Subject: Oval tenor horn, 300 a year

Dear all,

We supply wind bands in Central Europe. Our players are asking for a better tenor horn than the student models we stock. We would like you to design an oval tenor horn in B-flat with four rotary valves. We expect to sell 300 a year and can pay up to 3,800 euros for each finished horn.

It must fit our hard case, 900 x 400 mm inside, with its slides home. It is held in the arms or hung on a strap for hours, so it should weigh less than 4 kg. The bell should be at least 225 mm across. The valve section should be at least 12 mm clear all the way through. It must take our mouthpieces: small tenor shank, taper 1:20 on the diameter, tip 10.5 to 11 mm.

The horn must tune to both A = 440 and A = 442 Hz in a warm room, with the open notes within 30 cents of each other. The valves lower it by two, one, three and five semitones, and each must be tunable. While playing, the left hand must be able to flatten an open note by at least 20 cents, wherever the horn is tuned.

Fingers should travel no more than 20 mm, against 2 to 5 N. The support for the left hand must adjust by at least 25 mm. Players must be able to empty the water without taking anything apart.

The horn lives with damp breath at up to 10 kPa, sweat and knocks. A finger control must survive a 40 N push, a thumb control 60 N, and each strap point a 100 N pull. We want a silver-coloured body and dark controls.

Kind regards,
Purchasing

# The design

**Where 2.66 metres of air go**

Pitch comes first, because it fixes how much tube has to be packed into the case. I aim for an open path of 2.66 m. With the mouthpiece and the air beyond the bell, I estimate that it responds to added tube like a pipe of about 2.84 m. Bell stem, bottom bow and top bow form the oval in one plane. The four valves stand in a line within its outline, and the bell leans 33.5 degrees to one side. That gives a horn about 790 mm high and 350 mm wide, with a 250 mm bell.

The leadpipe is the awkward part. A direct line from receiver to first valve is 322 mm. My route, round behind the bell, is about 545 mm. The difference is some 8 per cent of the whole path, and a semitone is only 6, so the direct pipe would put the horn more than a semitone sharp. I take the long route and accept a pipe that stands some 60 mm clear of the bell there.

The receiver tapers from 12 to 10.3 mm over 34 mm. An 11 mm tip stops 20 mm in and a 10.5 mm tip 30 mm in, so neither reaches the end. From there the bore widens slowly to 10.9 mm over 55 mm, then to 13 mm over the next 40. I bore this taper in a straight first tube, because a plain bent tube can then follow it.

**A body without hand-bent cones**

The classic way to make a bow is to seam a cone, fill it, bend it and work out the wrinkles by hand. At 300 horns a year and 3,800 euros each, I don't want that labour. Stem and bows are pressed as halves in C260 brass and welded along the seam. The flare is round, so it is spun, then welded to the stem where it is 113 mm across. Two turned nickel silver ferrules, for pipes of 50.5 and 28 mm, join the three parts of the oval.

The bell and bottom bow are 0.5 mm sheet, the top bow 0.6. On the stem alone, 0.1 mm less saves about 90 g (450 x π x 75 mm of surface), which matters in the player's arms. Nickel silver guards cover part of the outside of each bow.

**Valves that need no lapping**

The valve tubing is 14.3 mm stock, with a 13.5 mm bore in straight runs and 13.3 mm in the thicker-walled bends. Two round 13.5 mm passages with a 3 mm web need a 30 mm rotor. That has 2.4 times the inertia of a 24 mm one of the same length, and the springs may push back with only 5 N. I choose 24 mm. Each passage is then 10.5 mm wide and 13.5 mm high, with the area of a 12.5 mm round bore. This misses the customer's 12 mm in width.

A tapered rotor lapped into its casing seals best, but it takes skilled hours. Mine are parallel, turned in C360 brass, with 0.03 mm a side that oil seals. End play comes from three gauged lengths: 26 mm of casing, less 5 mm of back bearing, less 20.92 mm of rotor, leaves 0.08 mm. The tolerances make that 0.01 to 0.15 mm. The knuckles are brazed through the casing walls before the bores are finished, so that the heat can't spoil the fit.

The loops are 321, 158, 516 and 864 mm long with their slides home. On 2.84 m, the four intervals need about 348, 169, 537 and 951 mm. That means pulling the slides out by roughly 13, 5, 11 and 44 mm, and they can move 25, 21, 57 and 81 mm.

**Fingers**

Each rotor has an 8 mm crank, and a quarter turn moves its push rod 11.3 mm. A 28 mm lever arm makes 24 degrees of that, and the paddle, 35 mm out, travels about 15 mm at its middle and 19 mm at its tip. At 41 mm the tip would travel over 21 mm, and the finger would feel only an estimated 1.8 N at first and 2.4 N at the end. Rods with bought ball joints take up the motion out of plane. A cord drive would be quieter but has to be restrung.

The three right-hand levers share one axle on the far side. The fourth is for the left index finger, so valve 4 is turned round to face the player, and a 133 mm tube carries the motion down to it. Rubber bumpers stop each rotor 90 degrees apart.

With the paddle fully down, the arm's leverage has shrunk to 25 mm, and a 40 N push puts 40 x 35 / 25 = 56 N into the rod. The lever stem then sees just under 100 MPa and the crank pin 77 MPa, which nickel silver takes: even softened by brazing, it yields only at about 170 MPa.

**Flattening a note in mid-phrase**

Twenty cents is 1.2 per cent of 2.84 m: 33 mm of air, or 16.5 mm of slide. A trigger on the first valve's slide would be light and short, but it does nothing unless that valve is down. I put it on the main slide, where it works on every note. The thumb lever swings 14 degrees between two rubber pads and pushes the slide out 21 mm, good for about 25 cents. A torsion spring brings it back.

The same slide tunes the horn. The trigger rod telescopes in a sleeve under a lock screw, which sets the slide anywhere from 0 to 25 mm out. A stop collar ends all travel at 32 mm, where the two legs still overlap by 17 and 21 mm. The price is that tuning out beyond 11 mm eats into the trigger's stroke.

The left leg of the slide runs outside the valve outlet tube, so the bore steps up there from 13.5 to 14.4 mm, and the crook carries on at 14.1 mm. The main slide has 0.06 mm of play on the diameter to run freely. The valve slides have 0.03 mm, and grease holds them.

**Water, hands and strap**

A sprung cork closes a drain in the main crook. The hole sits 25 degrees round from the bottom, which is the lowest point as the horn leans in playing. Water also gathers in the fourth loop's low bow, where the main drain can't reach it. A bought push-button key covers a drain there, at the same angle, with its button toward the player. The model shows this key closed and in one piece. The hand rest slides 30 mm and turns under a lock screw. The strap loops are 3 mm wire with feet 22 mm apart. Even as a freely supported beam, 100 N gives 100 x 22 / 4 / 2.65 = 208 MPa. The plate keeps the feet from spreading, and as a frame the loop sees only about 120.

**Making and putting together**

Tubes are drawn stock, bent where the radius allows and pressed in halves where it doesn't. Ferrules, stays, casings and hubs are turned; levers and lugs are milled from plate. Ball joints, the fourth loop's water key, standard screws, nuts, dowel pins and rubber rings are bought.

The valve block is brazed first, then the loops and the body are soldered on. The fourth loop's key waits until the bottom bow is in place; its barrel is soldered on empty, and piston and spring go in after plating. The main outer tube is soldered with the slide standing in it, which keeps its legs parallel. Leadpipe and stays follow. After polishing and plating, silver on the body and black nickel on the controls, come rotors, bearings, caps, stop plates, levers and rods, then main slide, water key and trigger, and last the greased valve slides and the hand rest.

**Against the brief**

- Case: met in height and width, 790 x 350 mm. The horn is also about 285 mm deep, and we must ask the buyer for the case's depth. Mass: met, 3.45 kg calculated. Bell: met, 250 mm.
- Mouthpiece: met, 20 to 30 mm deep.
- 12 mm clear through the valves: met in the tubes, missed in the rotors, which are 10.5 mm wide. They must grow to 28 mm, which gives 28 / 2 - 1.5 = 12.5 mm in the middle and about 12.2 at the port edges, and the casings, knuckles and valve spacing with them. That brings (28 / 24)^4 = 1.9 times the inertia, so the springs' return must be tried and the horn's mass worked out again.
- A = 440 and 442: to be tested. I estimate 444 down to 437 in air at 25 °C. At 30 °C the slide only just reaches 440.
- Open notes within 30 cents: to be tested; the estimate is 20 to 30.
- Valve intervals: the slides reach the lengths; pitch to be tested. Much of the first metre is cylindrical, so I expect the lowest notes with valves down to be sharp, by as much as 140 cents with the fourth. The player must lip them down. That is too much: the tapers must be worked out again with the valves down, which also shifts the open notes.
- Flattening by 20 cents: met up to about 15 mm of tuning, missed beyond. At 25 mm only 7 mm of stroke is left, about 8 cents. The collar must move to 47 mm, just past 25 + 21, on legs and a stop rod 15 mm longer, with 30 mm of air saved elsewhere. So far out, the trigger rod runs close by the fourth valve's ball joint, and that gap must be checked.
- Finger travel: met, about 15 mm at the middle of the paddle and 19 mm at its tip. Finger force: to be tested. I estimate 1.8 x 41 / 35 = 2.1 N at first and 2.4 x 41 / 35 = 2.8 N at the end. The first is too close to 2 N for an estimate, so the force must be measured. The thumb moves the trigger about 29 mm (2 x 119 x sin 7°) against roughly 10 N. Whether the fingers' limits bind it too is a question for the buyer; if they do, its lever and spring must change.
- Hand support: met, 30 mm. Emptying water: met, with one key at the main slide and another at the fourth loop's low bow.
- 40 N on finger controls: to be tested; the two pieces worked out above hold.
- 60 N on the trigger: missed as a safe load. With the slide against its stop collar, I estimate 340 MPa in the slender 3.5 mm rod, which leaves no reserve. With the collar at 47 mm, and a stop that ends the tuning at 25, the lever always meets its pad first and spares the rod.
- 100 N on the strap: the loop holds, with about 120 MPa against 170; its soldered plate is to be tested.
- Tightness at 10 kPa: to be tested. The rotors have more end play than lapped ones.
- Sweat and knocks: not shown. The plating's wear under the hands has to be tried, and so do dents in the 0.5 mm sheet, which the guards cover only in part.
- Silver body, dark controls: met by the plating, apart from the fourth loop's water key, which is silver all over, and small bare parts such as the springs and the trigger's pivot.
- Price: not costed, so the 3,800 euros stay open until every piece and working hour is priced. Pressed bows, unlapped rotors and bought joints serve it.

Rotors, tapers and slide travel still have to change. The model below has none of these three changes yet, and they hold up its release.

design.py (build123d, millimetres) builds the pieces and their assembly, and ends with product, the parts list, where each made piece names the folder of its shop programs. Its other words: bodies: what moves as one, the first standing still; joins: how the copies of a body hold; joints: a tree, each at 0 in the pose drawn; after: joints that move first; holds_by: the pair that keeps a setting, or hand, or load; stops: copies that meet at the end of a range; loops: pins that close a linkage; springs: their two ends; order: each copy with the way it comes from, and how far; show: about six seconds of the product at work; stands: false if it is held, hung or bolted down; comes_out: pulls right out; yearly: how many are made in a year; spec: the ratings, loads, sizes and flows of such a product; turn: leaves its place by turning; tolerances: datums, sizes and fits that matter, by piece. Part 1 of 3:

FILE: design.py
"""Oval B-flat tenor horn with four rotary valves and a trigger on the main slide."""
from collections import namedtuple
from math import acos, asin, cos, degrees, radians, sin, sqrt, tan

from build123d import *

X, Y, Z = Vector(1, 0, 0), Vector(0, 1, 0), Vector(0, 0, 1)
Run = namedtuple("Run", "d wall radius corners")  # bent tube or rod
Coil = namedtuple("Coil", "wire radius turns leg hook tip pin pin_at pin_angle preload hand")  # torsion spring (whole turns), the pin that seats it, degrees wound up, right (1) or left (-1)


def polar(r, angle, z=0):
    return Vector(r * cos(radians(angle)), r * sin(radians(angle)), z)


def frame(origin, x_dir, z_dir):
    return Plane(origin, x_dir, z_dir).location


def point(place, *xyz):
    return (place * Pos(*xyz)).position


def way(place, *xyz):
    return point(place, *xyz) - place.position


# Bell and bows. The body lies in the plane y = 0; the valves stand over x = 0.
SHEET, BELL_SHEET, SEAM, BUTT = 0.6, 0.5, 0.03, 0.15  # walls; solder gap a side, and at a pressed end
BELL_D, RIM_WIRE, RIM_SLOPE, GARLAND_T, GARLAND_W = 250, 3, 23, 0.5, 9
FLARE_ROWS = [(56.5, -100), (61, -80), (67, -60), (76, -40), (92, -20)]  # outer radius, height
FLARE_L, THROAT_D = -FLARE_ROWS[0][1], 2 * FLARE_ROWS[0][0]  # the flare is spun apart and seamed on here
RIM = Pos(-62.5, 0, 720.5) * Rot(0, -33.5, 0)
RIM_R = BELL_D / 2 - GARLAND_T - RIM_WIRE / 2
LARGE_X, LARGE_Z, LARGE_D, LARGE_L = 155.5, 222, 50.5, 36  # the two body ferrules
SMALL_X, SMALL_Z, SMALL_D, SMALL_L = -81, 230, 28, 30
BRANCH_D, BRANCH_TOP, BRANCH_KNEE, BRANCH_LAP = 16, Vector(98.5, 0, 310), Vector(78, 0, 214), 8
BRANCH_WAY = (BRANCH_KNEE - BRANCH_TOP).normalized()
# Rows are x, outer diameter, z. Each bow is two pressed halves with a welded seam, not a filled and bent cone
BELL = Edge.make_spline([point(RIM, 0, 0, -FLARE_L) + Y * THROAT_D, (23.5, 98.5, 588), (59, 86.5, 533), (93.5, 75.5, 478), (123.5, 68.5, 422.5),
                         (143.5, 63.5, 367), (153.5, 57.5, 307), (LARGE_X, LARGE_D, LARGE_Z + LARGE_L / 2)], [way(RIM, 0, -0.38, -1), (0, -0.08, -1)])
BOTTOM_BOW = Edge.make_spline([(LARGE_X, LARGE_D, LARGE_Z - LARGE_L / 2), (150, 47.5, 150), (134, 45, 93.5), (101.5, 42, 47.5), (54.5, 39, 22.5), (0.5, 37, 25),
                               (-44.5, 35.5, 57), (-71, 34, 108), (-80.5, 31, 168), (SMALL_X, SMALL_D, SMALL_Z - SMALL_L / 2)], [(0, -0.04, -1), (0, -0.04, 1)])
TOP_BOW = Edge.make_spline([(SMALL_X, SMALL_D, SMALL_Z + SMALL_L / 2), (-74.5, 26.5, 296), (-59, 24, 356), (-26.5, 21.5, 406.5), (26.5, 20.5, 428), (76, 19.5, 404.5),
                            (98.5, 18.5, 351.5), BRANCH_TOP + Y * (BRANCH_D + 2 * SHEET + 2 * SEAM)], [Z, BRANCH_WAY])
BOTTOM_GUARD, TOP_GUARD, REST_FOOT, GUARD_ANGLE = (0.03, 0.5), (0.27, 0.5), (0.2, 0.265), 45  # from and to along the bow

# Valve section
TUBE, WALL, BEND, BEND_WALL = 14.3, 0.4, 22, 0.5  # 9/16 inch tube, bore 13.5; a thicker wall in the tight bends
SOCKET, SLEEVE, LAP = TUBE + 2 * SEAM, 15.5, 5
SLIDE_BORE = TUBE + 0.03  # the valve slides are a close fit and stay put; the main slide runs free in SOCKET
VALVE_Y, VALVE_PITCH = 30, 43.5
VALVE_Z = [293.5 - k * VALVE_PITCH for k in range(4)]
PORTS = [frame((0, VALVE_Y, z), X, -Y) for z in VALVE_Z]
FLIP = Rot(180, 0, 0)
VALVES = [p * FLIP for p in PORTS[:3]] + PORTS[3:]  # drive end along z: the fourth is inverted
PORT_D, PORT_ANGLE, PORT_OFFSET, PORT_SEAT = 14.5, 32, 2, 7  # the knuckles pass through the wall and end flush with the bore
PORT = polar(PORT_SEAT, PORT_ANGLE) + polar(PORT_OFFSET, PORT_ANGLE + 90)
PORT_TURNS = [Rot(0, 0, 0), FLIP, Rot(0, 0, 90), FLIP * Rot(0, 0, 90)]
LEG, KNUCKLE_L, SHORT_KNUCKLE_L = 12, 27, 24
ROTOR_D, CHAMBER, WEB, JOURNAL, BACK_JOURNAL, SQUARE = 24, 10.5, 3, 6, 5, 4.2
ROTOR_PLAY, JOURNAL_PLAY, ROTOR_END_PLAY = 0.06, 0.03, 0.08  # oil seals the body, which never rubs; parallel and fine turned, not tapered and lapped
THRUST_Z = CHAMBER - ROTOR_END_PLAY / 2  # the rotor's two thrust faces
PLAY, TIGHT, PIN_TIGHT = 0.04, 0.016, 0.02  # of a pivot; of the back bearing, which is tapped home; of a pressed pin
CASING_D, CASING_TOP, CASING_END, BOSS_D, BOSS_TOP = 31, 16.5, -15.5, 8.5, 19.5
CAP_D, CAP_THREAD, CAP_PITCH, CAP_MOUTH, CAP_FLOOR = 32, 29, 0.75, -11, -16.5
HEAVY_HOLLOW, LIGHT_HOLLOW = (22, 6), (9, 2.5)  # diameter and depth, round the rotor's journal
PLATE_D, PLATE_T, PLATE_SCREW_R, PLATE_SCREW_ANGLE, PLATE_HOLE = 24, 2.5, 8.5, 140, 5  # the holes are blind
CRANK, STOP_PIN, BUMPER_D, ARM_Z, ARM_T, PIN_HEAD = 8, 3.5, 4, BOSS_TOP + 0.3, 4, 2
BUMPER_ANGLE = 45 + 2 * degrees(asin((STOP_PIN + BUMPER_D) / 4 / CRANK))
OPENING, REST, TURN = (90, 90, -90, 90), (45, 45, -45, 135), (90, 90, -90, -90)  # of each stop plate, stop arm and rotor
ARM_SCREW_D, ARM_SCREW_H, ARM_SCREW_L, SLOT = 8, 2, 7, 1
BACK_END, MARK, INDEX_R = -18.5, 0.3, 13  # witness marks under the cap, as wide as a screw's slot

# Slides: the middle of the mouth, drawn out along y; half the span; length of the outer tubes
Slide = namedtuple("Slide", "place half length")
CROOK_R, CROOK_T, THIRD_Y, FOURTH_Y = 17.5, 0.5, 52, -24  # the second slide passes out between the bell and the third loop
SLIDES = [Slide(frame((65.5, VALVE_Y, 360), X, -Y), CROOK_R, 32.5), Slide(frame((50, VALVE_Y, VALVE_Z[1]), -Z, -Y), LEG, 28),
          Slide(frame((115, THIRD_Y, 316), X, -Y), CROOK_R, 64), Slide(frame((13, FOURTH_Y, 316), X, -Y), 40.5, 88)]
LONG_FERRULE, FOURTH_TOP, FOURTH_BOTTOM, FOURTH_JOINT, FOURTH_RISE, CROOK_AT = 18, 64.5, 59.5, 108, 23, 2 * LAP
MAIN_D, MAIN_WALL, MAIN_SLEEVE, MAIN_X, MAIN_Z, MAIN_LOW = 15, 0.45, 16.2, 73, 75, 37.5
MAIN_R = 31
MAIN_TRAVEL, TUNING, IN_TUNE, MAIN_PULL = 21, 25, 10, 32  # by the trigger; by the length of its rod; its usual setting; both together, up to the stop collar
RING, RIGHT_MOUTH, RIGHT_TOP, CROSS_Z = 1.5, 93.5, 152, 85.5
MAIN_MID, OUTLET_Z, INLET_Z = (MAIN_X - LEG) / 2, VALVE_Z[3] - KNUCKLE_L, VALVE_Z[0] + KNUCKLE_L
LEFT_MOUTH = OUTLET_Z - LAP - RING


def on_port(x=None, y=None):
    """The point of a port's axis at this x or y."""
    u = polar(1, PORT_ANGLE)
    return PORT + u * ((x - PORT.X) / u.X if x else (y - PORT.Y) / u.Y)


def loop_end(k, side):
    """Where a loop's tube ends in the outer tube of its slide."""
    return point(SLIDES[k].place, side * SLIDES[k].half, LAP - SLIDES[k].length, 0)


def loop(k, side, *corners, start=KNUCKLE_L, rise=0):
    """A tube from the upper (1) or lower (-1) knuckle of a valve through corners (x, y), then upright to the last point."""
    z, end = VALVE_Z[k] + side * LEG, Vector(corners[-1])
    return Run(TUBE, BEND_WALL, BEND, [(start, VALVE_Y, z), *((x, y, z) for x, y in corners[:-1]), (end.X, end.Y, z + side * rise), end])


KNUCKLE = Run(TUBE, BEND_WALL, BEND, [PORT, on_port(y=LEG), (KNUCKLE_L, LEG, 0)])
SHORT_KNUCKLE = Run(TUBE, BEND_WALL, BEND, [PORT, on_port(y=LEG), (SHORT_KNUCKLE_L, LEG, 0)])
LINK = Run(TUBE, BEND_WALL, BEND, [PORT, on_port(x=VALVE_PITCH / 2), (VALVE_PITCH - PORT.X, PORT.Y, 0)])
FIRST_UPPER = loop(0, 1, loop_end(0, -1), start=SHORT_KNUCKLE_L)
FIRST_LOWER = loop(0, -1, loop_end(0, 1))
THIRD_UPPER, THIRD_LOWER = loop(2, 1, (53, VALVE_Y), loop_end(2, -1)), loop(2, -1, (88, VALVE_Y), loop_end(2, 1))
FOURTH_LEFT, FOURTH_RIGHT = loop_end(3, -1), loop_end(3, 1)
FOURTH_UPPER = loop(3, 1, (FOURTH_RIGHT.X, VALVE_Y), FOURTH_RIGHT, rise=FOURTH_RISE)  # slanted, for a straight between its bends
FOURTH_LOWER = loop(3, -1, (FOURTH_RIGHT.X, VALVE_Y), (FOURTH_RIGHT.X, FOURTH_Y, FOURTH_JOINT), rise=FOURTH_RISE)
FOURTH_BOW = Run(TUBE, WALL, SLIDES[3].half, [FOURTH_LEFT, *((p.X, FOURTH_Y, FOURTH_BOTTOM) for p in (FOURTH_LEFT, FOURTH_RIGHT)), FOURTH_LOWER.corners[-1]])
FOURTH_CROOK = Run(TUBE, WALL, SLIDES[3].half, [(s * SLIDES[3].half, y, 0) for s, y in ((-1, LAP), (-1, FOURTH_TOP), (1, FOURTH_TOP), (1, LAP))])
MAIN_CROOK = Run(MAIN_D, MAIN_WALL, MAIN_R, [(x, VALVE_Y, z) for x, z in ((-LEG, MAIN_Z + LAP), (-LEG, MAIN_LOW), (MAIN_X, MAIN_LOW), (MAIN_X, MAIN_Z + LAP))])
BRANCH = Run(BRANCH_D, 0.5, 32, [BRANCH_TOP, BRANCH_KNEE, (MAIN_X, VALVE_Y, 162), (MAIN_X, VALVE_Y, RIGHT_TOP - LAP)])
RIGHT_LEG_L, LEFT_LEG_L = RIGHT_TOP - MAIN_Z - 2 * LAP - 0.5, OUTLET_Z - MAIN_Z - LAP - 0.5

# The leadpipe stands clear of the bell. The open horn is 2.66 m long, and in air of 25 C tunes from about A = 444 down to 437
LEAD = [Vector(p) for p in ((134, -160, 535), (120.5, 105, 509.5), (58, 105, 440), (-10, 68, 418), (-31, VALVE_Y, 388), (-LEG, VALVE_Y, 344), (-LEG, VALVE_Y, INLET_Z))]
LEAD_WAYS = [(b - a).normalized() for a, b in zip(LEAD, LEAD[1:])]
RECEIVER_MOUTH, RECEIVER_TAPER, RECEIVER_DEPTH = 12, 1 / 20, 34  # small tenor shank, taper 1:20, with a tip of 10.5 to 11
VENTURI = RECEIVER_MOUTH - RECEIVER_DEPTH * RECEIVER_TAPER
CONE_L, CONE_D, CONE_NECK, CONE_END_D, CONE_WALL = 95, 12.5, 55, 15.7, 0.8  # the taper is bored in the straight first tube, not drawn and bent in one with the second
RECEIVER = Plane(LEAD[0], z_dir=LEAD_WAYS[0]).location
LEAD_PIPE = Run(14, BEND_WALL, (40, 40, 28, 28, 28), [point(RECEIVER, 0, 0, RECEIVER_DEPTH + CONE_L), *LEAD[1:]])
LEAD_BORE = LEAD_PIPE.d - 2 * LEAD_PIPE.wall

# Action. A lever's frame has its paddle along x and its axle along z; the finger presses toward -y.
BALL_D, BALL_TOP, BALL_COLLAR, EYE_D, EYE_W, SHANK_D, SHANK_L, ROD, ROD_IN = 5.5, 2, 3, 8, 3.5, 5, 12, 3, 5
CRANKS = [v * Rot(0, 0, a) * Pos(CRANK, 0, ARM_Z + ARM_T + PIN_HEAD + BALL_COLLAR) for v, a in zip(VALVES, REST)]
LEVER_T, LEVER_EYE, HUB_D, HUB_L, LEVER_ARM, STEM_L, STEM_TOP, PADDLE_AT, PADDLE_D, PADDLE_T = 3, 10, 6, 26.5, 28, 38, 9.4, 35, 19, 2
AXLE_X, AXLE_Y, PADDLE_Z, HUB_Z, END_PLAY = 44, CRANKS[0].position.Y + LEVER_ARM, (268, 244, 220), 204.5, 0.2
HUBS, FIRST_HUB_L = [HUB_Z + (2 - k) * (HUB_L + END_PLAY) for k in range(3)], 36  # each spring slides off a free end of its hub
SADDLE_Z, SADDLE_TOP, SADDLE_T, BRACKET_W, BRACKET_T = (VALVE_Z[0] - LEG, VALVE_Z[2] + LEG), 13.5, 10, 11, 3
BRACKET_Y, BRACKET_SPAN = VALVE_Y + SADDLE_TOP, FIRST_HUB_L + 2 * HUB_L + 4 * END_PLAY
BRACKET = frame((AXLE_X, BRACKET_Y, HUB_Z - END_PLAY), Z, Y)
AXLE4_X, PADDLE4_Z, ARM4_Z, ARM4_X, ARM4_W, ARM4_T, DROP_D = -29, 311, 194.5, -38, 6, 5, 5.5
LUG_T, LUG_WRAP = 6, 0.85  # a lug's seat is this share of its tube's diameter wide
LUG_Z = (VALVE_Z[3] + (VALVE_PITCH - LUG_T) / 2, INLET_Z + 0.5)  # their undersides
HUB4_L = LUG_Z[1] - LUG_Z[0] - LUG_T - 2 * END_PLAY
LEVERS = [Pos(AXLE_X, AXLE_Y, z + LEVER_T / 2) for z in PADDLE_Z] + [frame((AXLE4_X, VALVE_Y, PADDLE4_Z - LEVER_T / 2), -X, -Z)]
LEVER_BALLS = [frame((x, c.position.Y, c.position.Z), -X if x > 0 else X, up) for c, x, up in zip(CRANKS, [AXLE_X] * 3 + [ARM4_X], (-Z, Z, Z, -Z))]
CRANK_BALLS = [frame(c.position, -way(b, 1, 0, 0), way(c, 0, 0, 1)) for c, b in zip(CRANKS, LEVER_BALLS)]
PUSH_L = [(b.position - c.position).length - 2 * (SHANK_L - ROD_IN) for b, c in zip(LEVER_BALLS, CRANKS)]
DROP_L, AXLE_END = ARM4_Z - CRANKS[3].position.Z - BALL_COLLAR, 5
AXLE_L, AXLE4_L, HUB_BORE, LONG_HUB_BORE = BRACKET_SPAN + 2 * (BRACKET_T + AXLE_END), LUG_Z[1] - LUG_Z[0] + LUG_T + 2 * AXLE_END, ROD + 0.1, ROD + 0.2  # the hubs turn freely on an axle that the springs bow
LOCK_NUT, JAM_NUT, ROD_THREAD, SPRING_PIN_L, BRACKET_HOLE = 4, 1.5, 8, 12, 3.6
LEVER_COIL = Coil(1, 3.9, 5, 14, 5, 4, ROD, 9, 90, 75, 1)
LEFT_COIL = LEVER_COIL._replace(hand=-1)  # under the first stem, and over the fourth
LEVER_COILS = [LEFT_COIL, LEVER_COIL, LEVER_COIL, LEFT_COIL]

# Trigger. The lever swings between two rubber pads, and the length of its rod tunes the horn.
TRIGGER_T, TRIGGER_H, TRIGGER_L, TRIGGER_ARM, TRIGGER_SWING = 4, 5, 128, 86.5, 14
TRIGGER_HUB_D, TRIGGER_HUB_L, PIVOT_D, SPIGOT_D, SPIGOT_L, TRIGGER_PIN_L, BLOCK_T = 8, 22, 6, 5, 6, 32, 8
TRIGGER_COIL = Coil(2.5, 5.8, 5, 18, 9, 6, 6, 17, 275, 40, 1)
TRIGGER = frame((79.5, -BRANCH_D / 2 + END_PLAY + TRIGGER_T, 303.5), -X, Y)
TRIGGER_MOUNT = TRIGGER * Pos(0, 0, -TRIGGER_T - END_PLAY)
TRIGGER_BAR = TRIGGER_COIL.radius + (TRIGGER_COIL.wire + TRIGGER_H) / 2
THUMB_AT, THUMB_W, THUMB_L, THUMB_T, THUMB_TAB, THUMB_ANGLE = 119, 16, 18, 1.5, 5, 70
ROD_TOP, ROD_FOOT = point(TRIGGER, TRIGGER_ARM, TRIGGER_BAR, -TRIGGER_T - BALL_COLLAR), Vector(MAIN_MID, VALVE_Y - TRIGGER_T / 2 - BALL_COLLAR, 49.5)
ROD_KNEES = [Vector(ROD_TOP.X, ROD_TOP.Y, 245), Vector(MAIN_MID, 10, 191)]
ROD_WAY = (ROD_KNEES[1] - ROD_FOOT).normalized()
ROD_SLEEVE_L, ROD_SLEEVE_BORE, ROD_LAP, LOCK_AT, COLLAR_D, COLLAR_L, COLLAR_BACK, LOCK_L, LOCK_HEAD = 42, 39, 38, 34, 8, 12, 4.5, 11, 9
TRIGGER_ROD = Run(3.5, 0, 8, [ROD_TOP - Z * (SHANK_L + ROD_SLEEVE_L - ROD_LAP), *ROD_KNEES, ROD_FOOT + ROD_WAY * (SHANK_L - ROD_IN)])
ROD_EYES = [frame(ROD_TOP, -Z, -Y), frame(ROD_FOOT, ROD_WAY, ROD_WAY.cross(-X))]
STRUT_ENDS = [ROD_KNEES[0] + (ROD_KNEES[1] - ROD_KNEES[0]) * 0.42, ROD_KNEES[1] - ROD_WAY * 42]
STRUT_L, ROD_SLEEVE_HOLE = round((STRUT_ENDS[1] - STRUT_ENDS[0]).length + 4), TRIGGER_ROD.d + 0.05
STRUT_SIDE = (ROD_KNEES[1] - ROD_KNEES[0]).cross(ROD_WAY).normalized()
STOP_X, PAD_T, PAD_L, JAW = FOURTH_LEFT.X - TRIGGER_T / 2, 2, 6, 5
STOP_Z = TRIGGER.position.Z + (TRIGGER_BAR - TRIGGER_H / 2) / cos(radians(TRIGGER_SWING)) - (TRIGGER.position.X - STOP_X) * tan(radians(TRIGGER_SWING))
STOP_GAP, STOP_Y = TRIGGER.position.Z + TRIGGER_BAR + TRIGGER_H / 2 - STOP_Z, TRIGGER.position.Y - (TRIGGER_T + PAD_L) / 2

# Stop rod, behind the main slide: the lower collar is set to close on the guide, the upper keeps the legs 17 and 21 in their tubes
STOP_ROD_D, STOP_ROD_L, STOP_REACH, STOP_COLLAR_D, STOP_COLLAR_L, GUIDE_Z, ANCHOR_Z = 3.5, 76, 15, 10, 5, 107, 84
STOP_ROD = frame((MAIN_X, VALVE_Y + STOP_REACH, 0), Y, Z)
RING_Z = (GUIDE_Z - RING / 2, GUIDE_Z + LUG_T + MAIN_PULL + RING / 2)
STOP_COLLARS = [STOP_ROD * Pos(0, 0, z + s * (RING + STOP_COLLAR_L) / 2) * Rot(0, 0, 90) for z, s in zip(RING_Z, (-1, 1))]
WING_SHANK, WING_L, WING_W, WING_T = 6, 8, 7, 2.5

# Water key, behind the fourth loop; its frame has x downward and y toward the slide
KEY_REACH, KEY_Z, KEY_PIVOT, KEY_OPEN, KEY_TOUCH, KEY_TOE, KEY_W, KEY_SADDLE_W = 19, 84, 3.5, 10, 36, 33, 3, 5.5
KEY, KEY_COIL = frame((-LEG - KEY_REACH, VALVE_Y - LEVER_T / 2, KEY_Z), -Z, -Y), Coil(1.3, 3.4, 4, 11, 3.5, 0, 3, 7.5, 90, 38, -1)
DRAIN_ANGLE, DRAIN_D, NIPPLE_H, CORK_D, CORK_T, CUP_FLOOR = 25, 4, 3, 7, 3, 1.2  # the crook's lowest point as the horn leans in playing
DRAIN = Pos(MAIN_R - LEG, VALVE_Y, MAIN_LOW + MAIN_R) * Rot(0, 180 + DRAIN_ANGLE, 0) * Pos(0, 0, MAIN_R + MAIN_D / 2)
CORK_Z, CUP_BORE, CUP_DEPTH, KEY_PIN_L, KEY_SCREW_TOP = NIPPLE_H - 0.45, CORK_D + 0.05, 2, 18, 11
LOOP_KEY_D, LOOP_KEY_L, LOOP_KEY_Z, BUTTON_D, BUTTON_L = 8, 14, 5.5, 5, 3.5  # the fourth loop's low bow has a bought key, with a push button
LOOP_DRAIN = Pos(SLIDES[3].place.position.X, FOURTH_Y, FOURTH_BOTTOM + SLIDES[3].half) * Rot(0, 180 + DRAIN_ANGLE, 0) * Pos(0, 0, SLIDES[3].half + TUBE / 2)

# Hand rest and thumb ring, which slide and turn under a lock screw; strap loops
REST_ROD, REST_L, REST_DROP, CLAMP_D, CLAMP_L, HEEL_W, REST_T = 5, 54, 22, 12, 11, 8, 3
THUMB_RING_D, THUMB_RING_BORE, THUMB_RING_W, RING_STEM_L = 27, 22, 6, 19
POST_D, POST_NECK, POST_H, POST_FLOOR, POST_SCREW = 11, 8, 21, 5, 17.5

STRAP_D, STRAP_LOOP = 30, Run(3, 0, 4.5, [(-11, 0, 0), (-11, 0, 6), (11, 0, 6), (11, 0, 0)])


def station(bow, u):
    """The section across a bow: its plane (x toward the far side) and its radius."""
    p, t = bow @ u, bow % u
    return Plane((p.X, 0, p.Z), Y, (t.X, 0, t.Z)), p.Y / 2


def bow_seat(bow, near, reach=9):
    """Where a plate lies on a bow, nearest to a point: x along the tube, z outward."""
    near = Vector(near)
    u = min((k / 300 for k in range(301)), key=lambda v: (near - Vector((bow @ v).X, 0, (bow @ v).Z)).length)
    side = station(bow, u)[0].to_local_coords(near)
    a, p, b = (plane.from_local_coords(Vector(side.X, side.Y).normalized() * r) for plane, r in (station(bow, u + k * reach / bow.length) for k in (-1, 0, 1)))
    out = (b - a).cross(p - station(bow, u)[0].origin).cross(b - a).normalized()
    return frame(p + out * (max(0, out.dot((a + b) / 2 - p)) + SEAM), b - a, out)


def tube_seat(at, along, d, toward):
    """Where a plate lies on a straight tube, facing a point."""
    out = along.cross(Vector(toward) - Vector(at)).cross(along).normalized()
    return frame(Vector(at) + out * (d / 2 + SEAM), along, out)


# Stays: each stands with its two ball ends on soldered feet.
STAY_BALL, STAY_BEAD = 2.3, 5
FEET = {"Small foot": (8.1, 11, 8), "Bow foot": (10.9, 14, 8), "Left foot": (14.2, 18, 12), "Middle foot": (17, 18, 12), "Large foot": (25.3, 18, 12), "Bell foot": (39, 24, 14)}  # radius, length, width
RING_FOOT, THICK_FOOT = (7.8, 28, 13), 1.5  # the feet of thumb ring, hand rest, receiver and trigger are thicker

RECEIVER_FOOT, POST_FOOT = (CONE_D / 2, 22, 9, THICK_FOOT), (8, 24, 13, 2)
STRAP_PLATES = [(bow_seat(BELL, (121, -34, 419), 14), 35), (bow_seat(BOTTOM_BOW, (125, -20, 98), 14), 24)]
RECEIVER_PLATE, RECEIVER_PLATE_SIZE = bow_seat(BELL, (98, -37, 502)), (40.5, 16, 54, SHEET, -13)
THIRD_JOG = (Vector(THIRD_LOWER.corners[2]) - Vector(THIRD_LOWER.corners[1])).normalized()
STAYS = {
    "Upper left stay": (bow_seat(TOP_BOW, (-60, -9, 254)), tube_seat((FOURTH_LEFT.X, FOURTH_Y, 254), Z, SLEEVE, (-80, 0, 254))),
    "Outlet stay": (bow_seat(BOTTOM_BOW, (-56, 10, 131)), tube_seat((-LEG, VALVE_Y, OUTLET_Z + 0.5), Z, SLEEVE, (-76, 0, 130))),
    "Lower left stay": (bow_seat(BOTTOM_BOW, (-54, -10, 121)), tube_seat((FOURTH_LEFT.X, FOURTH_Y, 117), Z, TUBE, (-73, 0, 117))),
    "Main stay": (bow_seat(BOTTOM_BOW, (118, 11, 118)), tube_seat((MAIN_X, VALVE_Y, 124), Z, MAIN_SLEEVE, (142, 0, 117))),
    "Third loop stay": (bow_seat(BOTTOM_BOW, (138, 24, 192)), tube_seat(Vector(THIRD_LOWER.corners[1]) + THIRD_JOG * 20, THIRD_JOG, TUBE, (LARGE_X, 0, 192))),
    "First loop stay": (bow_seat(TOP_BOW, (92, 14, 320)), tube_seat((loop_end(0, 1).X, VALVE_Y, 319), Z, TUBE, (99, 0, 320))),
    "Leadpipe stay": (bow_seat(TOP_BOW, (-25, 14, 408)), tube_seat(LEAD[3] + LEAD_WAYS[3] * 21, LEAD_WAYS[3], LEAD_PIPE.d, (-25, 0, 408))),
    "Bell stay": (bow_seat(BELL, (91, 38, 480), 12), tube_seat(LEAD[1] + LEAD_WAYS[1] * 50, LEAD_WAYS[1], LEAD_PIPE.d, (91, 0, 480))),
    "Branch stay": (tube_seat(BRANCH_TOP + BRANCH_WAY * 37, BRANCH_WAY, BRANCH_D, (53, FOURTH_Y, 275)), tube_seat((FOURTH_RIGHT.X, FOURTH_Y, 273), Z, SLEEVE, (91, 0, 273))),
}
RECEIVER_SEAT = tube_seat(point(RECEIVER, 0, 0, RECEIVER_DEPTH + CONE_NECK - 12), LEAD_WAYS[0], CONE_D, RECEIVER_PLATE.position)
TRIGGER_SEAT = tube_seat(BRANCH_TOP + BRANCH_WAY * 21, BRANCH_WAY, BRANCH_D, BRANCH_TOP - Y)
STOP_SEAT = tube_seat((FOURTH_LEFT.X, FOURTH_Y, STOP_Z + 8), Z, SLEEVE, (FOURTH_LEFT.X, 0, 0))
SLIDE_STAYS = [[tube_seat(point(s.place, side * s.half, y, 0), Z, SLEEVE, s.place.position) for side in (-1, 1)] for s, y in ((SLIDES[0], -8), (SLIDES[2], -30))]
CROSS_SEATS = [tube_seat((x, VALVE_Y, CROSS_Z), Z, MAIN_SLEEVE, (MAIN_MID, VALVE_Y, CROSS_Z)) for x in (-LEG, MAIN_X)]
RING_SEAT = frame(point(SLIDES[0].place, CROOK_R, -SLIDES[0].length / 2, -SLEEVE / 2 - SEAM), Z, Y)
POST = RING_SEAT * Pos(0, 0, THICK_FOOT)
REST_SEAT = bow_seat(TOP_BOW, (-83, 0, 342))
CLAMP = frame(point(REST_SEAT, 0, 0, SEAM + THICK_FOOT + CLAMP_D / 2), Y, way(REST_SEAT, 1, 0, 0))
HEEL = CLAMP * frame((0, 0, -REST_DROP), Y, X)  # x away from the bow, y along the rod
BRACE_T, BRACE_W, BRACE_SINK, HOLLOW_R = 3, 9, 1, 10.4  # its foot is hollowed to fit the top bow
BRACE_SEATS = [bow_seat(BELL, (53, 0, 467), 22) * Pos(0, 0, BRACE_T / 2), *(bow_seat(TOP_BOW, (x, 0, 437)) * Pos(0, 0, BRACE_T / 2 - BRACE_SINK) for x in (42, 14))]
HOLLOW = Edge.make_three_point_arc(*(point(bow_seat(TOP_BOW, (x, 0, 437), 1), 0, 0, SEAM - HOLLOW_R) for x in (52, 30, 8)))


def meeting(a, b):
    """Where the x axes of two seats cross."""
    return point(a, (b.position - a.position).dot(way(b, 0, 0, 1)) / way(a, 1, 0, 0).dot(way(b, 0, 0, 1)), 0, 0)


BRACE = Run(BRACE_T, 0, (13.5, 55), [point(BRACE_SEATS[0], -20, 0, 0), meeting(*BRACE_SEATS[:2]), meeting(*BRACE_SEATS[1:]), point(BRACE_SEATS[2], -1, 0, 0)])


def stay_span(seats):
    """A stay's place (z along it) and its overall length."""
    a, b = (point(s, 0, 0, SHEET + STAY_BALL) for s in seats)
    return Plane(a - (b - a).normalized() * STAY_BALL, z_dir=b - a).location, (b - a).length + 2 * STAY_BALL


# Shapes that many pieces share

def outline(*points):
    """A face from its corners (x, y); a third number makes the side that ends there an arc of that radius."""
    with BuildLine() as line:
        for a, b in zip(points[-1:] + points, points):
            RadiusArc(a[:2], b[:2], b[2]) if len(b) > 2 else Line(a[:2], b)
    return Face(line.wire())


def turned(*points):
    """A round piece about z, from its half section (radius, z)."""
    with BuildPart() as part:
        with BuildSketch(Plane.XZ):
            add(outline(*points))
        revolve(axis=Axis.Z)
    return part.part


def stock(d, length, bore=0):
    """A cut length of rod or tube."""
    with BuildPart() as part:
        with BuildSketch():
            Circle(d / 2)
            if bore:
                Circle(bore / 2, mode=Mode.SUBTRACT)
        extrude(amount=length)
    return part.part


def centre_line(run):
    points, edges = [Vector(p) for p in run.corners], []
    last, radii = points[0], run.radius if isinstance(run.radius, tuple) else [run.radius] * len(points)
    for a, b, c, radius in zip(points, points[1:], points[2:], radii):
        u, v = (b - a).normalized(), (c - b).normalized()
        reach = radius * tan(radians(u.get_angle(v)) / 2)
        if (b - u * reach - last).length > 1e-6:
            edges.append(Edge.make_line(last, b - u * reach))
        last = b + v * reach
        edges.append(Edge.make_tangent_arc(b - u * reach, u, last))
    return [*edges, Edge.make_line(last, points[-1])]


def bent(run):
    path = centre_line(run)
    with BuildPart() as part:
        with BuildSketch(Plane(path[0] @ 0, z_dir=path[0] % 0)):
            Circle(run.d / 2)
            if run.wall:
                Circle(run.d / 2 - run.wall, mode=Mode.SUBTRACT)
        sweep(path=Wire(path))
    return part.part


def scored(r, *heights):
    """Ring lines turned in a sleeve."""
    return [p for z in heights for p in ((r, z - 0.35), (r, z + 0.35, 0.55))]


def sleeve(bore, d, length, *rings):
    return turned((bore / 2, 0), (d / 2, 0), *scored(d / 2, *rings), (d / 2, length), (bore / 2, length))


def body_ferrule(d, length):
    r = d / 2 + SEAM + SHEET
    beads = [p for z in (-length / 4 - 1.4, -length / 4 + 1.4, length / 4 - 1.4, length / 4 + 1.4) for p in ((r, z - 0.8), (r, z + 0.8, -1.2))]
    return turned((r - SHEET, -length / 2), (r, -length / 2), *beads, (r, length / 2), (r - SHEET, length / 2))


def sector(inner, outer, middle, half):
    """A piece of a ring, `half` degrees to each side of `middle`."""
    at = lambda r, a: tuple(polar(r, middle + a))[:2]
    arc = lambda r: Edge.make_three_point_arc(at(r, -half), at(r, 0), at(r, half))
    ends = [Edge.make_line(at(inner, a), at(outer, a)) for a in (-half, half)]
    return Face(Wire([arc(outer), *ends, arc(inner)]))


def half_bow(bow, side, ends, wall=SHEET, section=lambda inner, r, middle: sector(inner, r, middle, 90)):
    """The near (-1) or far (1) half of a bow, with straight ends for its ferrules."""
    faces = [plane * section(r - wall, r, 90 - 90 * side) for plane, r in (station(bow, k / 32) for k in range(33))]
    with BuildPart() as part:
        loft(faces)
        for u, length in zip((0, 1), ends):
            if length:
                extrude(faces[-u], length, dir=station(bow, u)[0].z_dir * (2 * u - 1))
    return part.part


def guard_place(bow, span):
    a, b = (station(bow, u)[0].origin for u in span)
    return frame((a + b) / 2, b - a, (b - a).cross(Y))


def guard_shell(bow, span, inner, outer):
    with BuildPart() as part:
        for k in range(-1, 22):
            plane, r = station(bow, span[0] + (span[1] - span[0]) * k / 20)
            with BuildSketch(guard_place(bow, span).inverse() * plane.location):
                add(sector(r + 2 * SEAM + inner, r + 2 * SEAM + outer, 90, GUARD_ANGLE + 20))
        loft()
    return part.part


def guard(bow, span, t=SHEET):
    """A strip on the outside of a bow, pointed at both ends."""
    stations = [station(bow, span[0] + (span[1] - span[0]) * k / 20) for k in range(21)]
    edge = [point(guard_place(bow, span).inverse() * plane.location, *polar(r, 90 - GUARD_ANGLE * (1 - 0.85 * (k / 10 - 1) ** 6))) for k, (plane, r) in enumerate(stations)]
    with BuildPart() as part:
        add(guard_shell(bow, span, 0, t))
        with BuildSketch():
            with BuildLine():
                sides = [Spline([(p.X, s * p.Y) for p in edge]) for s in (1, -1)]
                for u in (0, 1):
                    Line(sides[0] @ u, sides[1] @ u)
            make_face()
        extrude(amount=100, both=True, mode=Mode.INTERSECT)
    return part.part


def crook_line(radius, at=CROOK_AT):
    return Wire(centre_line(Run(TUBE, CROOK_T, radius, [(-radius, LAP + BUTT), (-radius, at + radius), (radius, at + radius), (radius, LAP + BUTT)])))


def half_crook(radius, at=CROOK_AT, section=lambda r: sector(r - CROOK_T, r, 90, 90)):
    """Too tight to bend, so pressed in halves"""
    with BuildPart() as part:
        with BuildSketch(Plane((-radius, LAP + BUTT, 0), X, -Y)):
            add(section(TUBE / 2))
        sweep(path=crook_line(radius, at))
    return part.part


def plate_plan(length, width=0, shoulder=0):
    """A diamond, a kite if its side corners are shifted, or without a width a disc."""
    return rounded(0.8, (length / 2, shoulder), (0, width / 2), (-length / 2, shoulder), (0, -width / 2)) if width else Circle(length / 2).face()


def saddle_plate(radius, length, width=0, t=SHEET, shoulder=0):
    """A plate that is curved to lie on a tube along x."""
    plan = plate_plan(length, width, shoulder)
    with BuildPart() as part:
        with BuildSketch(Plane.YZ), Locations((0, -radius)):
            add(sector(radius, radius + t, 90, 60))
        extrude(amount=length, both=True)
        with BuildSketch(Plane.XY.offset(2 * t)):
            add(plan)
        extrude(amount=-radius - t, mode=Mode.INTERSECT)
    return part.part


def stay(length):
    """Two balusters between ball ends and a middle bead."""
    neck, ball = STAY_BALL * 0.8, STAY_BALL * 1.6
    half = 2.3 * (STAY_BEAD / 2 - neck)
    swell = length / 2 - half - ball
    bulge = -max(8, swell ** 2 / 4)
    return turned((0, 0), (neck, ball, -STAY_BALL), (neck, ball + swell, bulge), (neck, length - ball - swell, -1.37 * half), (neck, length - ball, bulge), (0, length, -STAY_BALL))


def flat(face, thickness, *holes):
    """A flat piece under z = 0, with holes (x, y, diameter)."""
    with BuildPart() as part:
        with BuildSketch():
            add(face)
            for x, y, d in holes:
                with Locations((x, y)):
                    Circle(d / 2, mode=Mode.SUBTRACT)
        extrude(amount=-thickness)
    return part.part


def hull(*circles):
    """The outline round circles (x, y, diameter)."""
    with BuildSketch() as sketch:
        for x, y, d in circles:
            with Locations((x, y)):
                Circle(d / 2)
        make_hull()
    return sketch.face()


def rounded(radius, *points):
    with BuildSketch() as sketch:
        add(outline(*points))
        fillet(sketch.vertices(), radius)
    return sketch.face()


def bored(blank, *holes):
    """A piece with further holes: (place, diameter, depth), drilled along the place's -z."""
    with BuildPart() as part:
        add(blank)
        for place, d, depth in holes:
            with Locations(place):
                Cylinder(d / 2, depth, align=(Align.CENTER, Align.CENTER, Align.MAX), mode=Mode.SUBTRACT)
    return part.part


def slotted(blank, top, depth=0.8, length=20):
    with BuildPart() as part:
        add(blank)
        with Locations((0, 0, top)):
            Box(length, SLOT, 2 * depth, mode=Mode.SUBTRACT)
    return part.part


def indexed(blank, top, depth):
    """A notch in the rim, on the x side."""
    with BuildPart() as part:
        add(blank)
        with BuildSketch(Plane.XY.offset(top)):
            SlotCenterPoint((INDEX_R + 2, 0), (INDEX_R, 0), SLOT)
        extrude(amount=depth, mode=Mode.SUBTRACT)
    return part.part


def lug(d, reach, hole, *pins):
    """It stands astride a tube of diameter d, which lies at x = -reach; pins are further holes (x, y, diameter)."""
    with BuildSketch() as plan:
        Circle(4)
        for x, y, _ in pins:
            with Locations((x, y)):
                Circle(4)
        with Locations((-reach, 0)):
            Rectangle(d / 2 + 3, LUG_WRAP * d, align=(Align.MIN, Align.CENTER))
        make_hull()
        with Locations((-reach, 0)):
            Circle(d / 2 + SEAM, mode=Mode.SUBTRACT)
    return flat(plan.face(), LUG_T, (0, 0, hole), *pins)


def coil_ends(c):
    """A spring's hooked leg, how far its coil winds, its pitch, and the start and end of its straight leg."""
    z, pitch = c.wire * 0.6, c.wire * 1.15
    leave = c.pin_angle - degrees(acos((c.radius + (c.wire + c.pin) / 2) / c.pin_at))
    angle = 360 * c.turns + (leave - 90) % 360
    start = polar(c.radius, leave, z + pitch * angle / 360)
    tip = [(c.leg, c.radius + c.tip, -c.hook)] if c.tip else []  # turned up behind the lever
    hook = Run(c.wire, 0, 2 * c.wire, [*tip, (c.leg, c.radius, -c.hook), (c.leg, c.radius, z), (0, c.radius, z)])
    return hook, angle, pitch, start, start + polar(c.pin_at, leave + 90)


def torsion_spring(c):
    hook, angle, pitch, start, end = coil_ends(c)
    with BuildPart() as part:
        add(bent(hook))
        with BuildSketch(Plane(hook.corners[-1], Y, X)):
            Circle(c.wire / 2)
        sweep(path=Edge.make_helix(pitch, pitch * angle / 360, c.radius, (0, 0, hook.corners[-1][2])).rotate(Axis.Z, 90), is_frenet=True)
        add(bent(Run(c.wire, 0, 0, [start, end])))
        if c.hand < 0:
            mirror(about=Plane.XY, mode=Mode.REPLACE)
    return part.part


def coil_place(c, lever):
    """A left-hand spring lies on the other face of its lever."""
    return lever * Pos(0, 0, -LEVER_T * (c.hand < 0))


def pin_place(c):
    return tuple(polar(c.pin_at, c.pin_angle))[:2]


def pin_hole(c):
    return *pin_place(c), c.pin - PIN_TIGHT



def flare_line(offset=0):
    """The flare's outside from the throat to the rim wire, moved inward by offset."""
    out, slope = polar(1, RIM_SLOPE - 90), polar(1, RIM_SLOPE)
    edge = Vector(RIM_R, 0) + out * RIM_WIRE / 2 - slope * 1.25
    line = Edge.make_spline([*FLARE_ROWS, edge - slope * GARLAND_W], [(0.19, 1), slope])
    points = [line @ (k / 16) + (line % (k / 16)).rotate(Axis.Z, 90) * offset for k in range(17)]
    points[0] = Vector(FLARE_ROWS[0][0] - offset, -FLARE_L)
    return [Edge.make_spline(points, [line % 0, slope]), Edge.make_line(points[-1], edge - out * offset)]


def make_bell_flare():
    outer, inner = flare_line(), flare_line(BELL_SHEET)
    with BuildPart() as part:
        with BuildSketch(Plane.XZ):
            with BuildLine():
                add(outer + inner)
                Line(outer[0] @ 0, inner[0] @ 0)
                Line(outer[1] @ 1, inner[1] @ 1)
            make_face()
        revolve(axis=Axis.Z)
    return part.part


def garland_point(r, angle, back=0):
    return tuple(Vector(RIM_R, 0) + polar(r, angle) - polar(back, angle + 90))[:2]


GARLAND_R, GARLAND_START, GARLAND_END = RIM_WIRE / 2 + SEAM, RIM_SLOPE - 90, 165


def make_garland():
    """It lies on the flare, and is rolled over the wire."""
    r, R, a, b, p = GARLAND_R, GARLAND_R + GARLAND_T, GARLAND_START, GARLAND_END, garland_point
    return turned(p(R, a, GARLAND_W), p(R, a), (*p(R, 45), -R), (*p(R, b), -R), p(r, b), (*p(r, 45), r), (*p(r, a), r), p(r, a, GARLAND_W))


def hoop(radius, wire):
    with BuildPart() as part:
        Torus(radius, wire / 2)
    return part.part


LARGE_LAP, SMALL_LAP = LARGE_L / 2 - BUTT, SMALL_L / 2 - BUTT
BELL_ENDS, BOTTOM_ENDS, TOP_ENDS = (0, LARGE_LAP), (LARGE_LAP, SMALL_LAP), (SMALL_LAP, BRANCH_LAP)


def make_rim_wire(): return hoop(RIM_R, RIM_WIRE)
def make_bell_stem(side): return half_bow(BELL, side, BELL_ENDS, BELL_SHEET)
def make_bottom_bow(side): return half_bow(BOTTOM_BOW, side, BOTTOM_ENDS, BELL_SHEET)
def make_top_bow(side): return half_bow(TOP_BOW, side, TOP_ENDS)
def make_bottom_guard(): return guard(BOTTOM_BOW, BOTTOM_GUARD)
def make_top_guard(): return guard(TOP_BOW, TOP_GUARD)
def make_large_ferrule(): return body_ferrule(LARGE_D, LARGE_L)
def make_small_ferrule(): return body_ferrule(SMALL_D, SMALL_L)
def make_strap_plate(k): return saddle_plate(STRAP_PLATES[k][1], STRAP_D)
def make_receiver_plate(): return saddle_plate(*RECEIVER_PLATE_SIZE)
def make_foot(name): return saddle_plate(*FEET[name])
def make_ring_foot(): return saddle_plate(*RING_FOOT, THICK_FOOT)
def make_receiver_foot(): return saddle_plate(*RECEIVER_FOOT)
def make_post_foot(): return saddle_plate(*POST_FOOT)
def make_rest_foot(): return guard(TOP_BOW, REST_FOOT, THICK_FOOT)
def make_stay(name): return stay(stay_span(STAYS[name])[1])
def make_slide_stay(): return stay(stay_span(SLIDE_STAYS[0])[1])


def make_bell_brace():
    path = centre_line(BRACE)
    with BuildPart() as part:
        with BuildSketch(Plane(path[0] @ 0, Y, path[0] % 0)):
            Rectangle(BRACE_W, BRACE_T)
        sweep(path=Wire(path))
        with Locations(Pos(HOLLOW.arc_center) * Rot(90, 0, 0)):
            Torus(HOLLOW.radius, HOLLOW_R, mode=Mode.SUBTRACT)
    return part.part


def make_receiver():
    socket, step, end = CONE_D / 2 + SEAM, RECEIVER_DEPTH, RECEIVER_DEPTH + LAP
    return turned((RECEIVER_MOUTH / 2, 0), (7.2, 0), *scored(7.2, 2), (7.2, 9), (6.9, 10), *scored(6.9, 13, step - 3), (6.9, end), (socket, end), (socket, step), (VENTURI / 2, step))


def make_lead_cone():
    """Its bore widens without a step from the receiver's to the second tube's: slowly in the neck, then with the outside."""
    r, R, socket, end = CONE_D / 2, CONE_END_D / 2, LEAD_PIPE.d / 2 + SEAM, CONE_L + LAP
    return turned((VENTURI / 2, 0), (r, 0), (r, CONE_NECK), (R, CONE_L - LAP), (R, end), (socket, end), (socket, CONE_L), (LEAD_BORE / 2, CONE_L), (r - CONE_WALL, CONE_NECK))


GUSSET_T, GUSSET_ROOT, GUSSET_TIP, GUSSET_R = 4, (-8, 25), 7, RECEIVER_PLATE_SIZE[0] + SHEET + SEAM  # degrees round the bell; half its length on the foot; its seat
GUSSET = frame(point(RECEIVER_PLATE, 0, 0, -RECEIVER_PLATE_SIZE[0]), way(RECEIVER_PLATE, 0, 1, 0), way(RECEIVER_PLATE, 1, 0, 0))
GUSSET_PLANE = GUSSET.inverse() * RECEIVER_SEAT * Rot(90, 0, 0) * Pos(0, THICK_FOOT + SEAM, GUSSET_T / 2)


def gusset_blank():
    near, far = (tuple(point(GUSSET_PLANE.inverse(), *polar(GUSSET_R - 0.6, 90 - a)))[:2] for a in GUSSET_ROOT)
    return flat(outline(near, (*far, -GUSSET_R), (GUSSET_TIP, 0, -150), (-GUSSET_TIP, 0)), GUSSET_T)


def make_receiver_stay():
    """A flared web from the plate on the bell to the foot on the leadpipe."""
    return bored(GUSSET_PLANE * gusset_blank(), (Pos(0, 0, GUSSET_R), 2 * GUSSET_R, 2 * GUSSET_R))

# Valves, about their axis z

def plate_screws(opening):
    return [polar(PLATE_SCREW_R, opening + s * PLATE_SCREW_ANGLE) for s in (1, -1)]

def casing_blank(spare=0):
    """spare: what is left in the bores until the knuckles are brazed in."""
    r, t, b, j = CASING_D / 2, CAP_THREAD / 2, (ROTOR_D - spare) / 2, (JOURNAL - spare) / 2
    return turned((b, CASING_END), (t - 0.5, CASING_END), (t, CASING_END + 0.5), (t, -11.2), (t - 0.6, -10.5), (t - 0.6, -9), (r - 0.4, -9), (r, -8.6), (r, 8.4), (r - 1.5, 10.2),
                  (r - 1.5, 11), (r, 12.8), (r, CASING_TOP - 2), (PLATE_D / 2, CASING_TOP - 2), (PLATE_D / 2, CASING_TOP), (BOSS_D / 2, CASING_TOP),
                  (BOSS_D / 2, BOSS_TOP), (j, BOSS_TOP), (j, CHAMBER), (b, CHAMBER))


PORT_HOLES = [t * frame(PORT + polar(10, PORT_ANGLE), Z, polar(1, PORT_ANGLE)) for t in PORT_TURNS]


def make_casing(opening):
    """The fixed bearing is turned in one with the casing"""
    return bored(indexed(casing_blank(), CASING_END, MARK), *((p, PORT_D, 10) for p in PORT_HOLES), *((Pos(p + Z * CASING_TOP), 2, PLATE_HOLE) for p in plate_screws(opening)))


def valve_bores(run):
    """The bores of the casings that a knuckle enters."""
    return [Pos(x, 0, TUBE) for x in ((0, VALVE_PITCH) if run is LINK else (0,))]


def make_knuckle(run): return bored(bent(run), *((p, ROTOR_D, 2 * TUBE) for p in valve_bores(run)))


def rotor_blank():
    r, j, b = (ROTOR_D - ROTOR_PLAY) / 2, (JOURNAL - JOURNAL_PLAY) / 2, (BACK_JOURNAL - JOURNAL_PLAY) / 2
    end, top = THRUST_Z, ARM_Z + ARM_T - 0.2
    return turned((0, BACK_END), (b - 0.3, BACK_END), (b, BACK_END + 0.3), (b, -end), (4.5, -end), (4.5, 0.4 - end), (r, 0.4 - end), (r, end - 0.4), (4.5, end - 0.4), (4.5, end), (j, end), (j, top),
                  (1.25, top), (1.25, top - 9), (0, top - 9))


def make_rotor():
    """Two passages open to the sides, a web between them, a square for the stop arm, a witness line on the back"""
    bore = TUBE - 2 * WALL
    with BuildPart() as part:
        add(slotted(rotor_blank(), BACK_END, MARK))
        with BuildSketch(Plane.XZ), Locations((WEB / 2 + bore, 0), (-WEB / 2 - bore, 0)):
            SlotOverall(2 * bore, bore)
        extrude(amount=ROTOR_D, both=True, mode=Mode.SUBTRACT)
        with BuildSketch(Plane.XY.offset(ARM_Z)):
            Circle(JOURNAL)
            Rectangle(SQUARE - PLAY / 2, SQUARE - PLAY / 2, mode=Mode.SUBTRACT)
        extrude(amount=ARM_T, mode=Mode.SUBTRACT)
    return part.part


def back_bearing_blank():
    """Its flange is bevelled underneath, for a blade to lift it."""
    r, b = (ROTOR_D + TIGHT) / 2, BACK_JOURNAL / 2
    return turned((b, BACK_END), (4, BACK_END), (4, CAP_FLOOR), (13.5, CAP_FLOOR), (13.5, CASING_END - 0.4), (12.7, CASING_END), (r, CASING_END), (r, -CHAMBER - 0.6), (r - 0.3, -CHAMBER), (b, -CHAMBER))


def make_back_bearing():
    """Tapped home with its notch on the casing's, and clamped by the cap; the rotor's line meets its marks at both bumpers"""
    marked = slotted(Rot(0, 0, 90) * slotted(back_bearing_blank(), BACK_END, MARK), BACK_END, MARK)
    return indexed(marked, CAP_FLOOR, CASING_END - CAP_FLOOR)


def cap(hollow, *outside):
    r, t, well, floor = CAP_D / 2, CAP_THREAD / 2, hollow[0] / 2, CAP_FLOOR - hollow[1]
    return turned(*outside, (r, CAP_MOUTH - 0.3), (r - 0.3, CAP_MOUTH), (t, CAP_MOUTH), (t, CAP_FLOOR + 1.5), (t + 0.2, CAP_FLOOR + 1.5), (t + 0.2, CAP_FLOOR),
                  (well, CAP_FLOOR), (well, floor), (0, floor))


def make_heavy_cap(): return cap(HEAVY_HOLLOW, (0, -28), (CAP_D / 2 - 1, -26.5), (CAP_D / 2, -25.5, -1.1))
def make_light_cap(): return cap(LIGHT_HOLLOW, (0, -22.5), (5.7, -19.5, -7), (5.7, -18), (CAP_D / 2 - 0.8, -17.8), (CAP_D / 2, -17, -0.9))
def make_bumper(): return stock(BUMPER_D, PLATE_T)


def make_stop_plate():
    """A horseshoe that opens toward x; its two notches grip the bumpers."""
    with BuildSketch() as plan:
        add(sector(BOSS_D / 2 + 0.25, PLATE_D / 2, 180, 180 - BUMPER_ANGLE + 5))
        with Locations(polar(CRANK, BUMPER_ANGLE), polar(CRANK, -BUMPER_ANGLE)):
            Circle(BUMPER_D / 2 - 0.3, mode=Mode.SUBTRACT)
    return flat(plan.face(), PLATE_T, *((p.X, p.Y, 2.4) for p in plate_screws(0)))


def make_stop_arm():
    with BuildSketch() as plan:
        add(hull((0, 0, 10), (CRANK, 0, 7)))
        Rectangle(SQUARE, SQUARE, rotation=45, mode=Mode.SUBTRACT)
    return flat(plan.face(), ARM_T, (CRANK, 0, STOP_PIN))


def make_crank_pin():
    """Its lower end meets the bumpers; its head carries the ball."""
    r, low = STOP_PIN / 2 - 0.015, CASING_TOP + 0.4 - ARM_Z - ARM_T
    return turned((0, low), (r - 0.2, low), (r, low + 0.2), (r, 0), (2.25, 0), (2.25, PIN_HEAD), (1, PIN_HEAD), (1, -3), (0, -3))


def screw_shank(d, length, top=0):
    """A thread that hangs from a shoulder, with its chamfer and relief."""
    r, root = d / 2, d / 2 - 0.35
    return [(0, top - length), (root, top - length), (r, top - length + 0.35), (r, top - 1.7), (root, top - 1.3), (root, top)]


def dome_screw_blank(d): return turned(*screw_shank(d, ARM_SCREW_L), (ARM_SCREW_D / 2, 0), (ARM_SCREW_D / 2, 0.7), (0, ARM_SCREW_H, -6.9))
def make_dome_screw(d): return slotted(dome_screw_blank(d), ARM_SCREW_H)


# Loops and slides

def make_tube(run): return bent(run)
def make_ferrule(): return sleeve(SOCKET, SLEEVE, 2 * LAP, 2, 2 * LAP - 2)
def make_short_ferrule(): return sleeve(SOCKET, SLEEVE, LAP, LAP / 2)
def make_long_ferrule(): return sleeve(SOCKET, SLEEVE, LONG_FERRULE, 2, LONG_FERRULE - 2)
def make_outer_tube(k): return sleeve(SLIDE_BORE, SLEEVE, SLIDES[k].length, 2, SLIDES[k].length - (8 if k == 1 else 2))
def inner_length(k): return SLIDES[k].length - 0.5
def make_inner_tube(k): return stock(TUBE, inner_length(k), TUBE - 2 * WALL)
def make_wide_crook_half(): return half_crook(CROOK_R)
def make_narrow_crook_half(): return half_crook(LEG)
def make_pull_knob(): return turned((0, 0), (2, 0), (2, 3), (3.5, 4.5), (3.5, 5.5), (0, 7, -5))
def make_outlet_tube(): return stock(TUBE, LEFT_LEG_L, TUBE - 2 * WALL)
def make_main_inner_tube(): return stock(MAIN_D, RIGHT_LEG_L, MAIN_D - 2 * MAIN_WALL)
def make_main_ferrule(): return sleeve(MAIN_D + 2 * SEAM, MAIN_SLEEVE, RIGHT_MOUTH - RING - MAIN_Z, 1.5)
def make_main_crook(): return bored(bent(MAIN_CROOK), (DRAIN * Pos(0, 0, 1), DRAIN_D, 3))
def make_fourth_bow(): return bored(bent(FOURTH_BOW), (LOOP_DRAIN * Pos(0, 0, 1), DRAIN_D, 3))


SPACER = (8, 3, VALVE_PITCH - 2 * LEG - SLEEVE)


def make_spacer():
    with BuildPart() as part:
        Box(*SPACER)
    return part.part


def make_inlet_ferrule():
    r, lead = SLEEVE / 2, LEAD_PIPE.d / 2 + SEAM
    return turned((SOCKET / 2, -LAP), (r, -LAP), *scored(r, -3, 7.5), (r, 9), (lead, 9), (lead, 1), (SOCKET / 2, 0))


def make_slide_outer_tube():
    """The main slide is inverted: its first leg runs outside the outlet tube, so that the bore widens along it."""
    r, socket, top = MAIN_SLEEVE / 2, MAIN_D / 2 + SEAM, LEFT_MOUTH - MAIN_Z
    R = socket + r - SOCKET / 2  # the socket keeps the tube's wall
    return turned((socket, 0), (R, 0), *scored(R, 1.5), (R, LAP - 0.5), (r, LAP), *scored(r, top - 2), (r, top), (SOCKET / 2, top), (SOCKET / 2, LAP), (socket, LAP))


def make_main_outer_tube():
    """Its socket is wide enough for the solder to take up the branch's error."""
    r, bore, socket, top = MAIN_SLEEVE / 2, MAIN_D / 2 + SEAM, BRANCH_D / 2 + 0.12, RIGHT_TOP - RIGHT_MOUTH
    step, R = top - LAP, socket + 0.55
    return turned((bore, 0), (R, 0), (R, 1.2), (r, 2), (r, step - 2), (R, step - 1.2), *scored(R, top - 2), (R, top), (socket, top), (socket, step), (bore, step))


def make_cross_stay(): return stay(stay_span(CROSS_SEATS)[1])
def make_o_ring(bore): return hoop((bore + RING) / 2, RING)
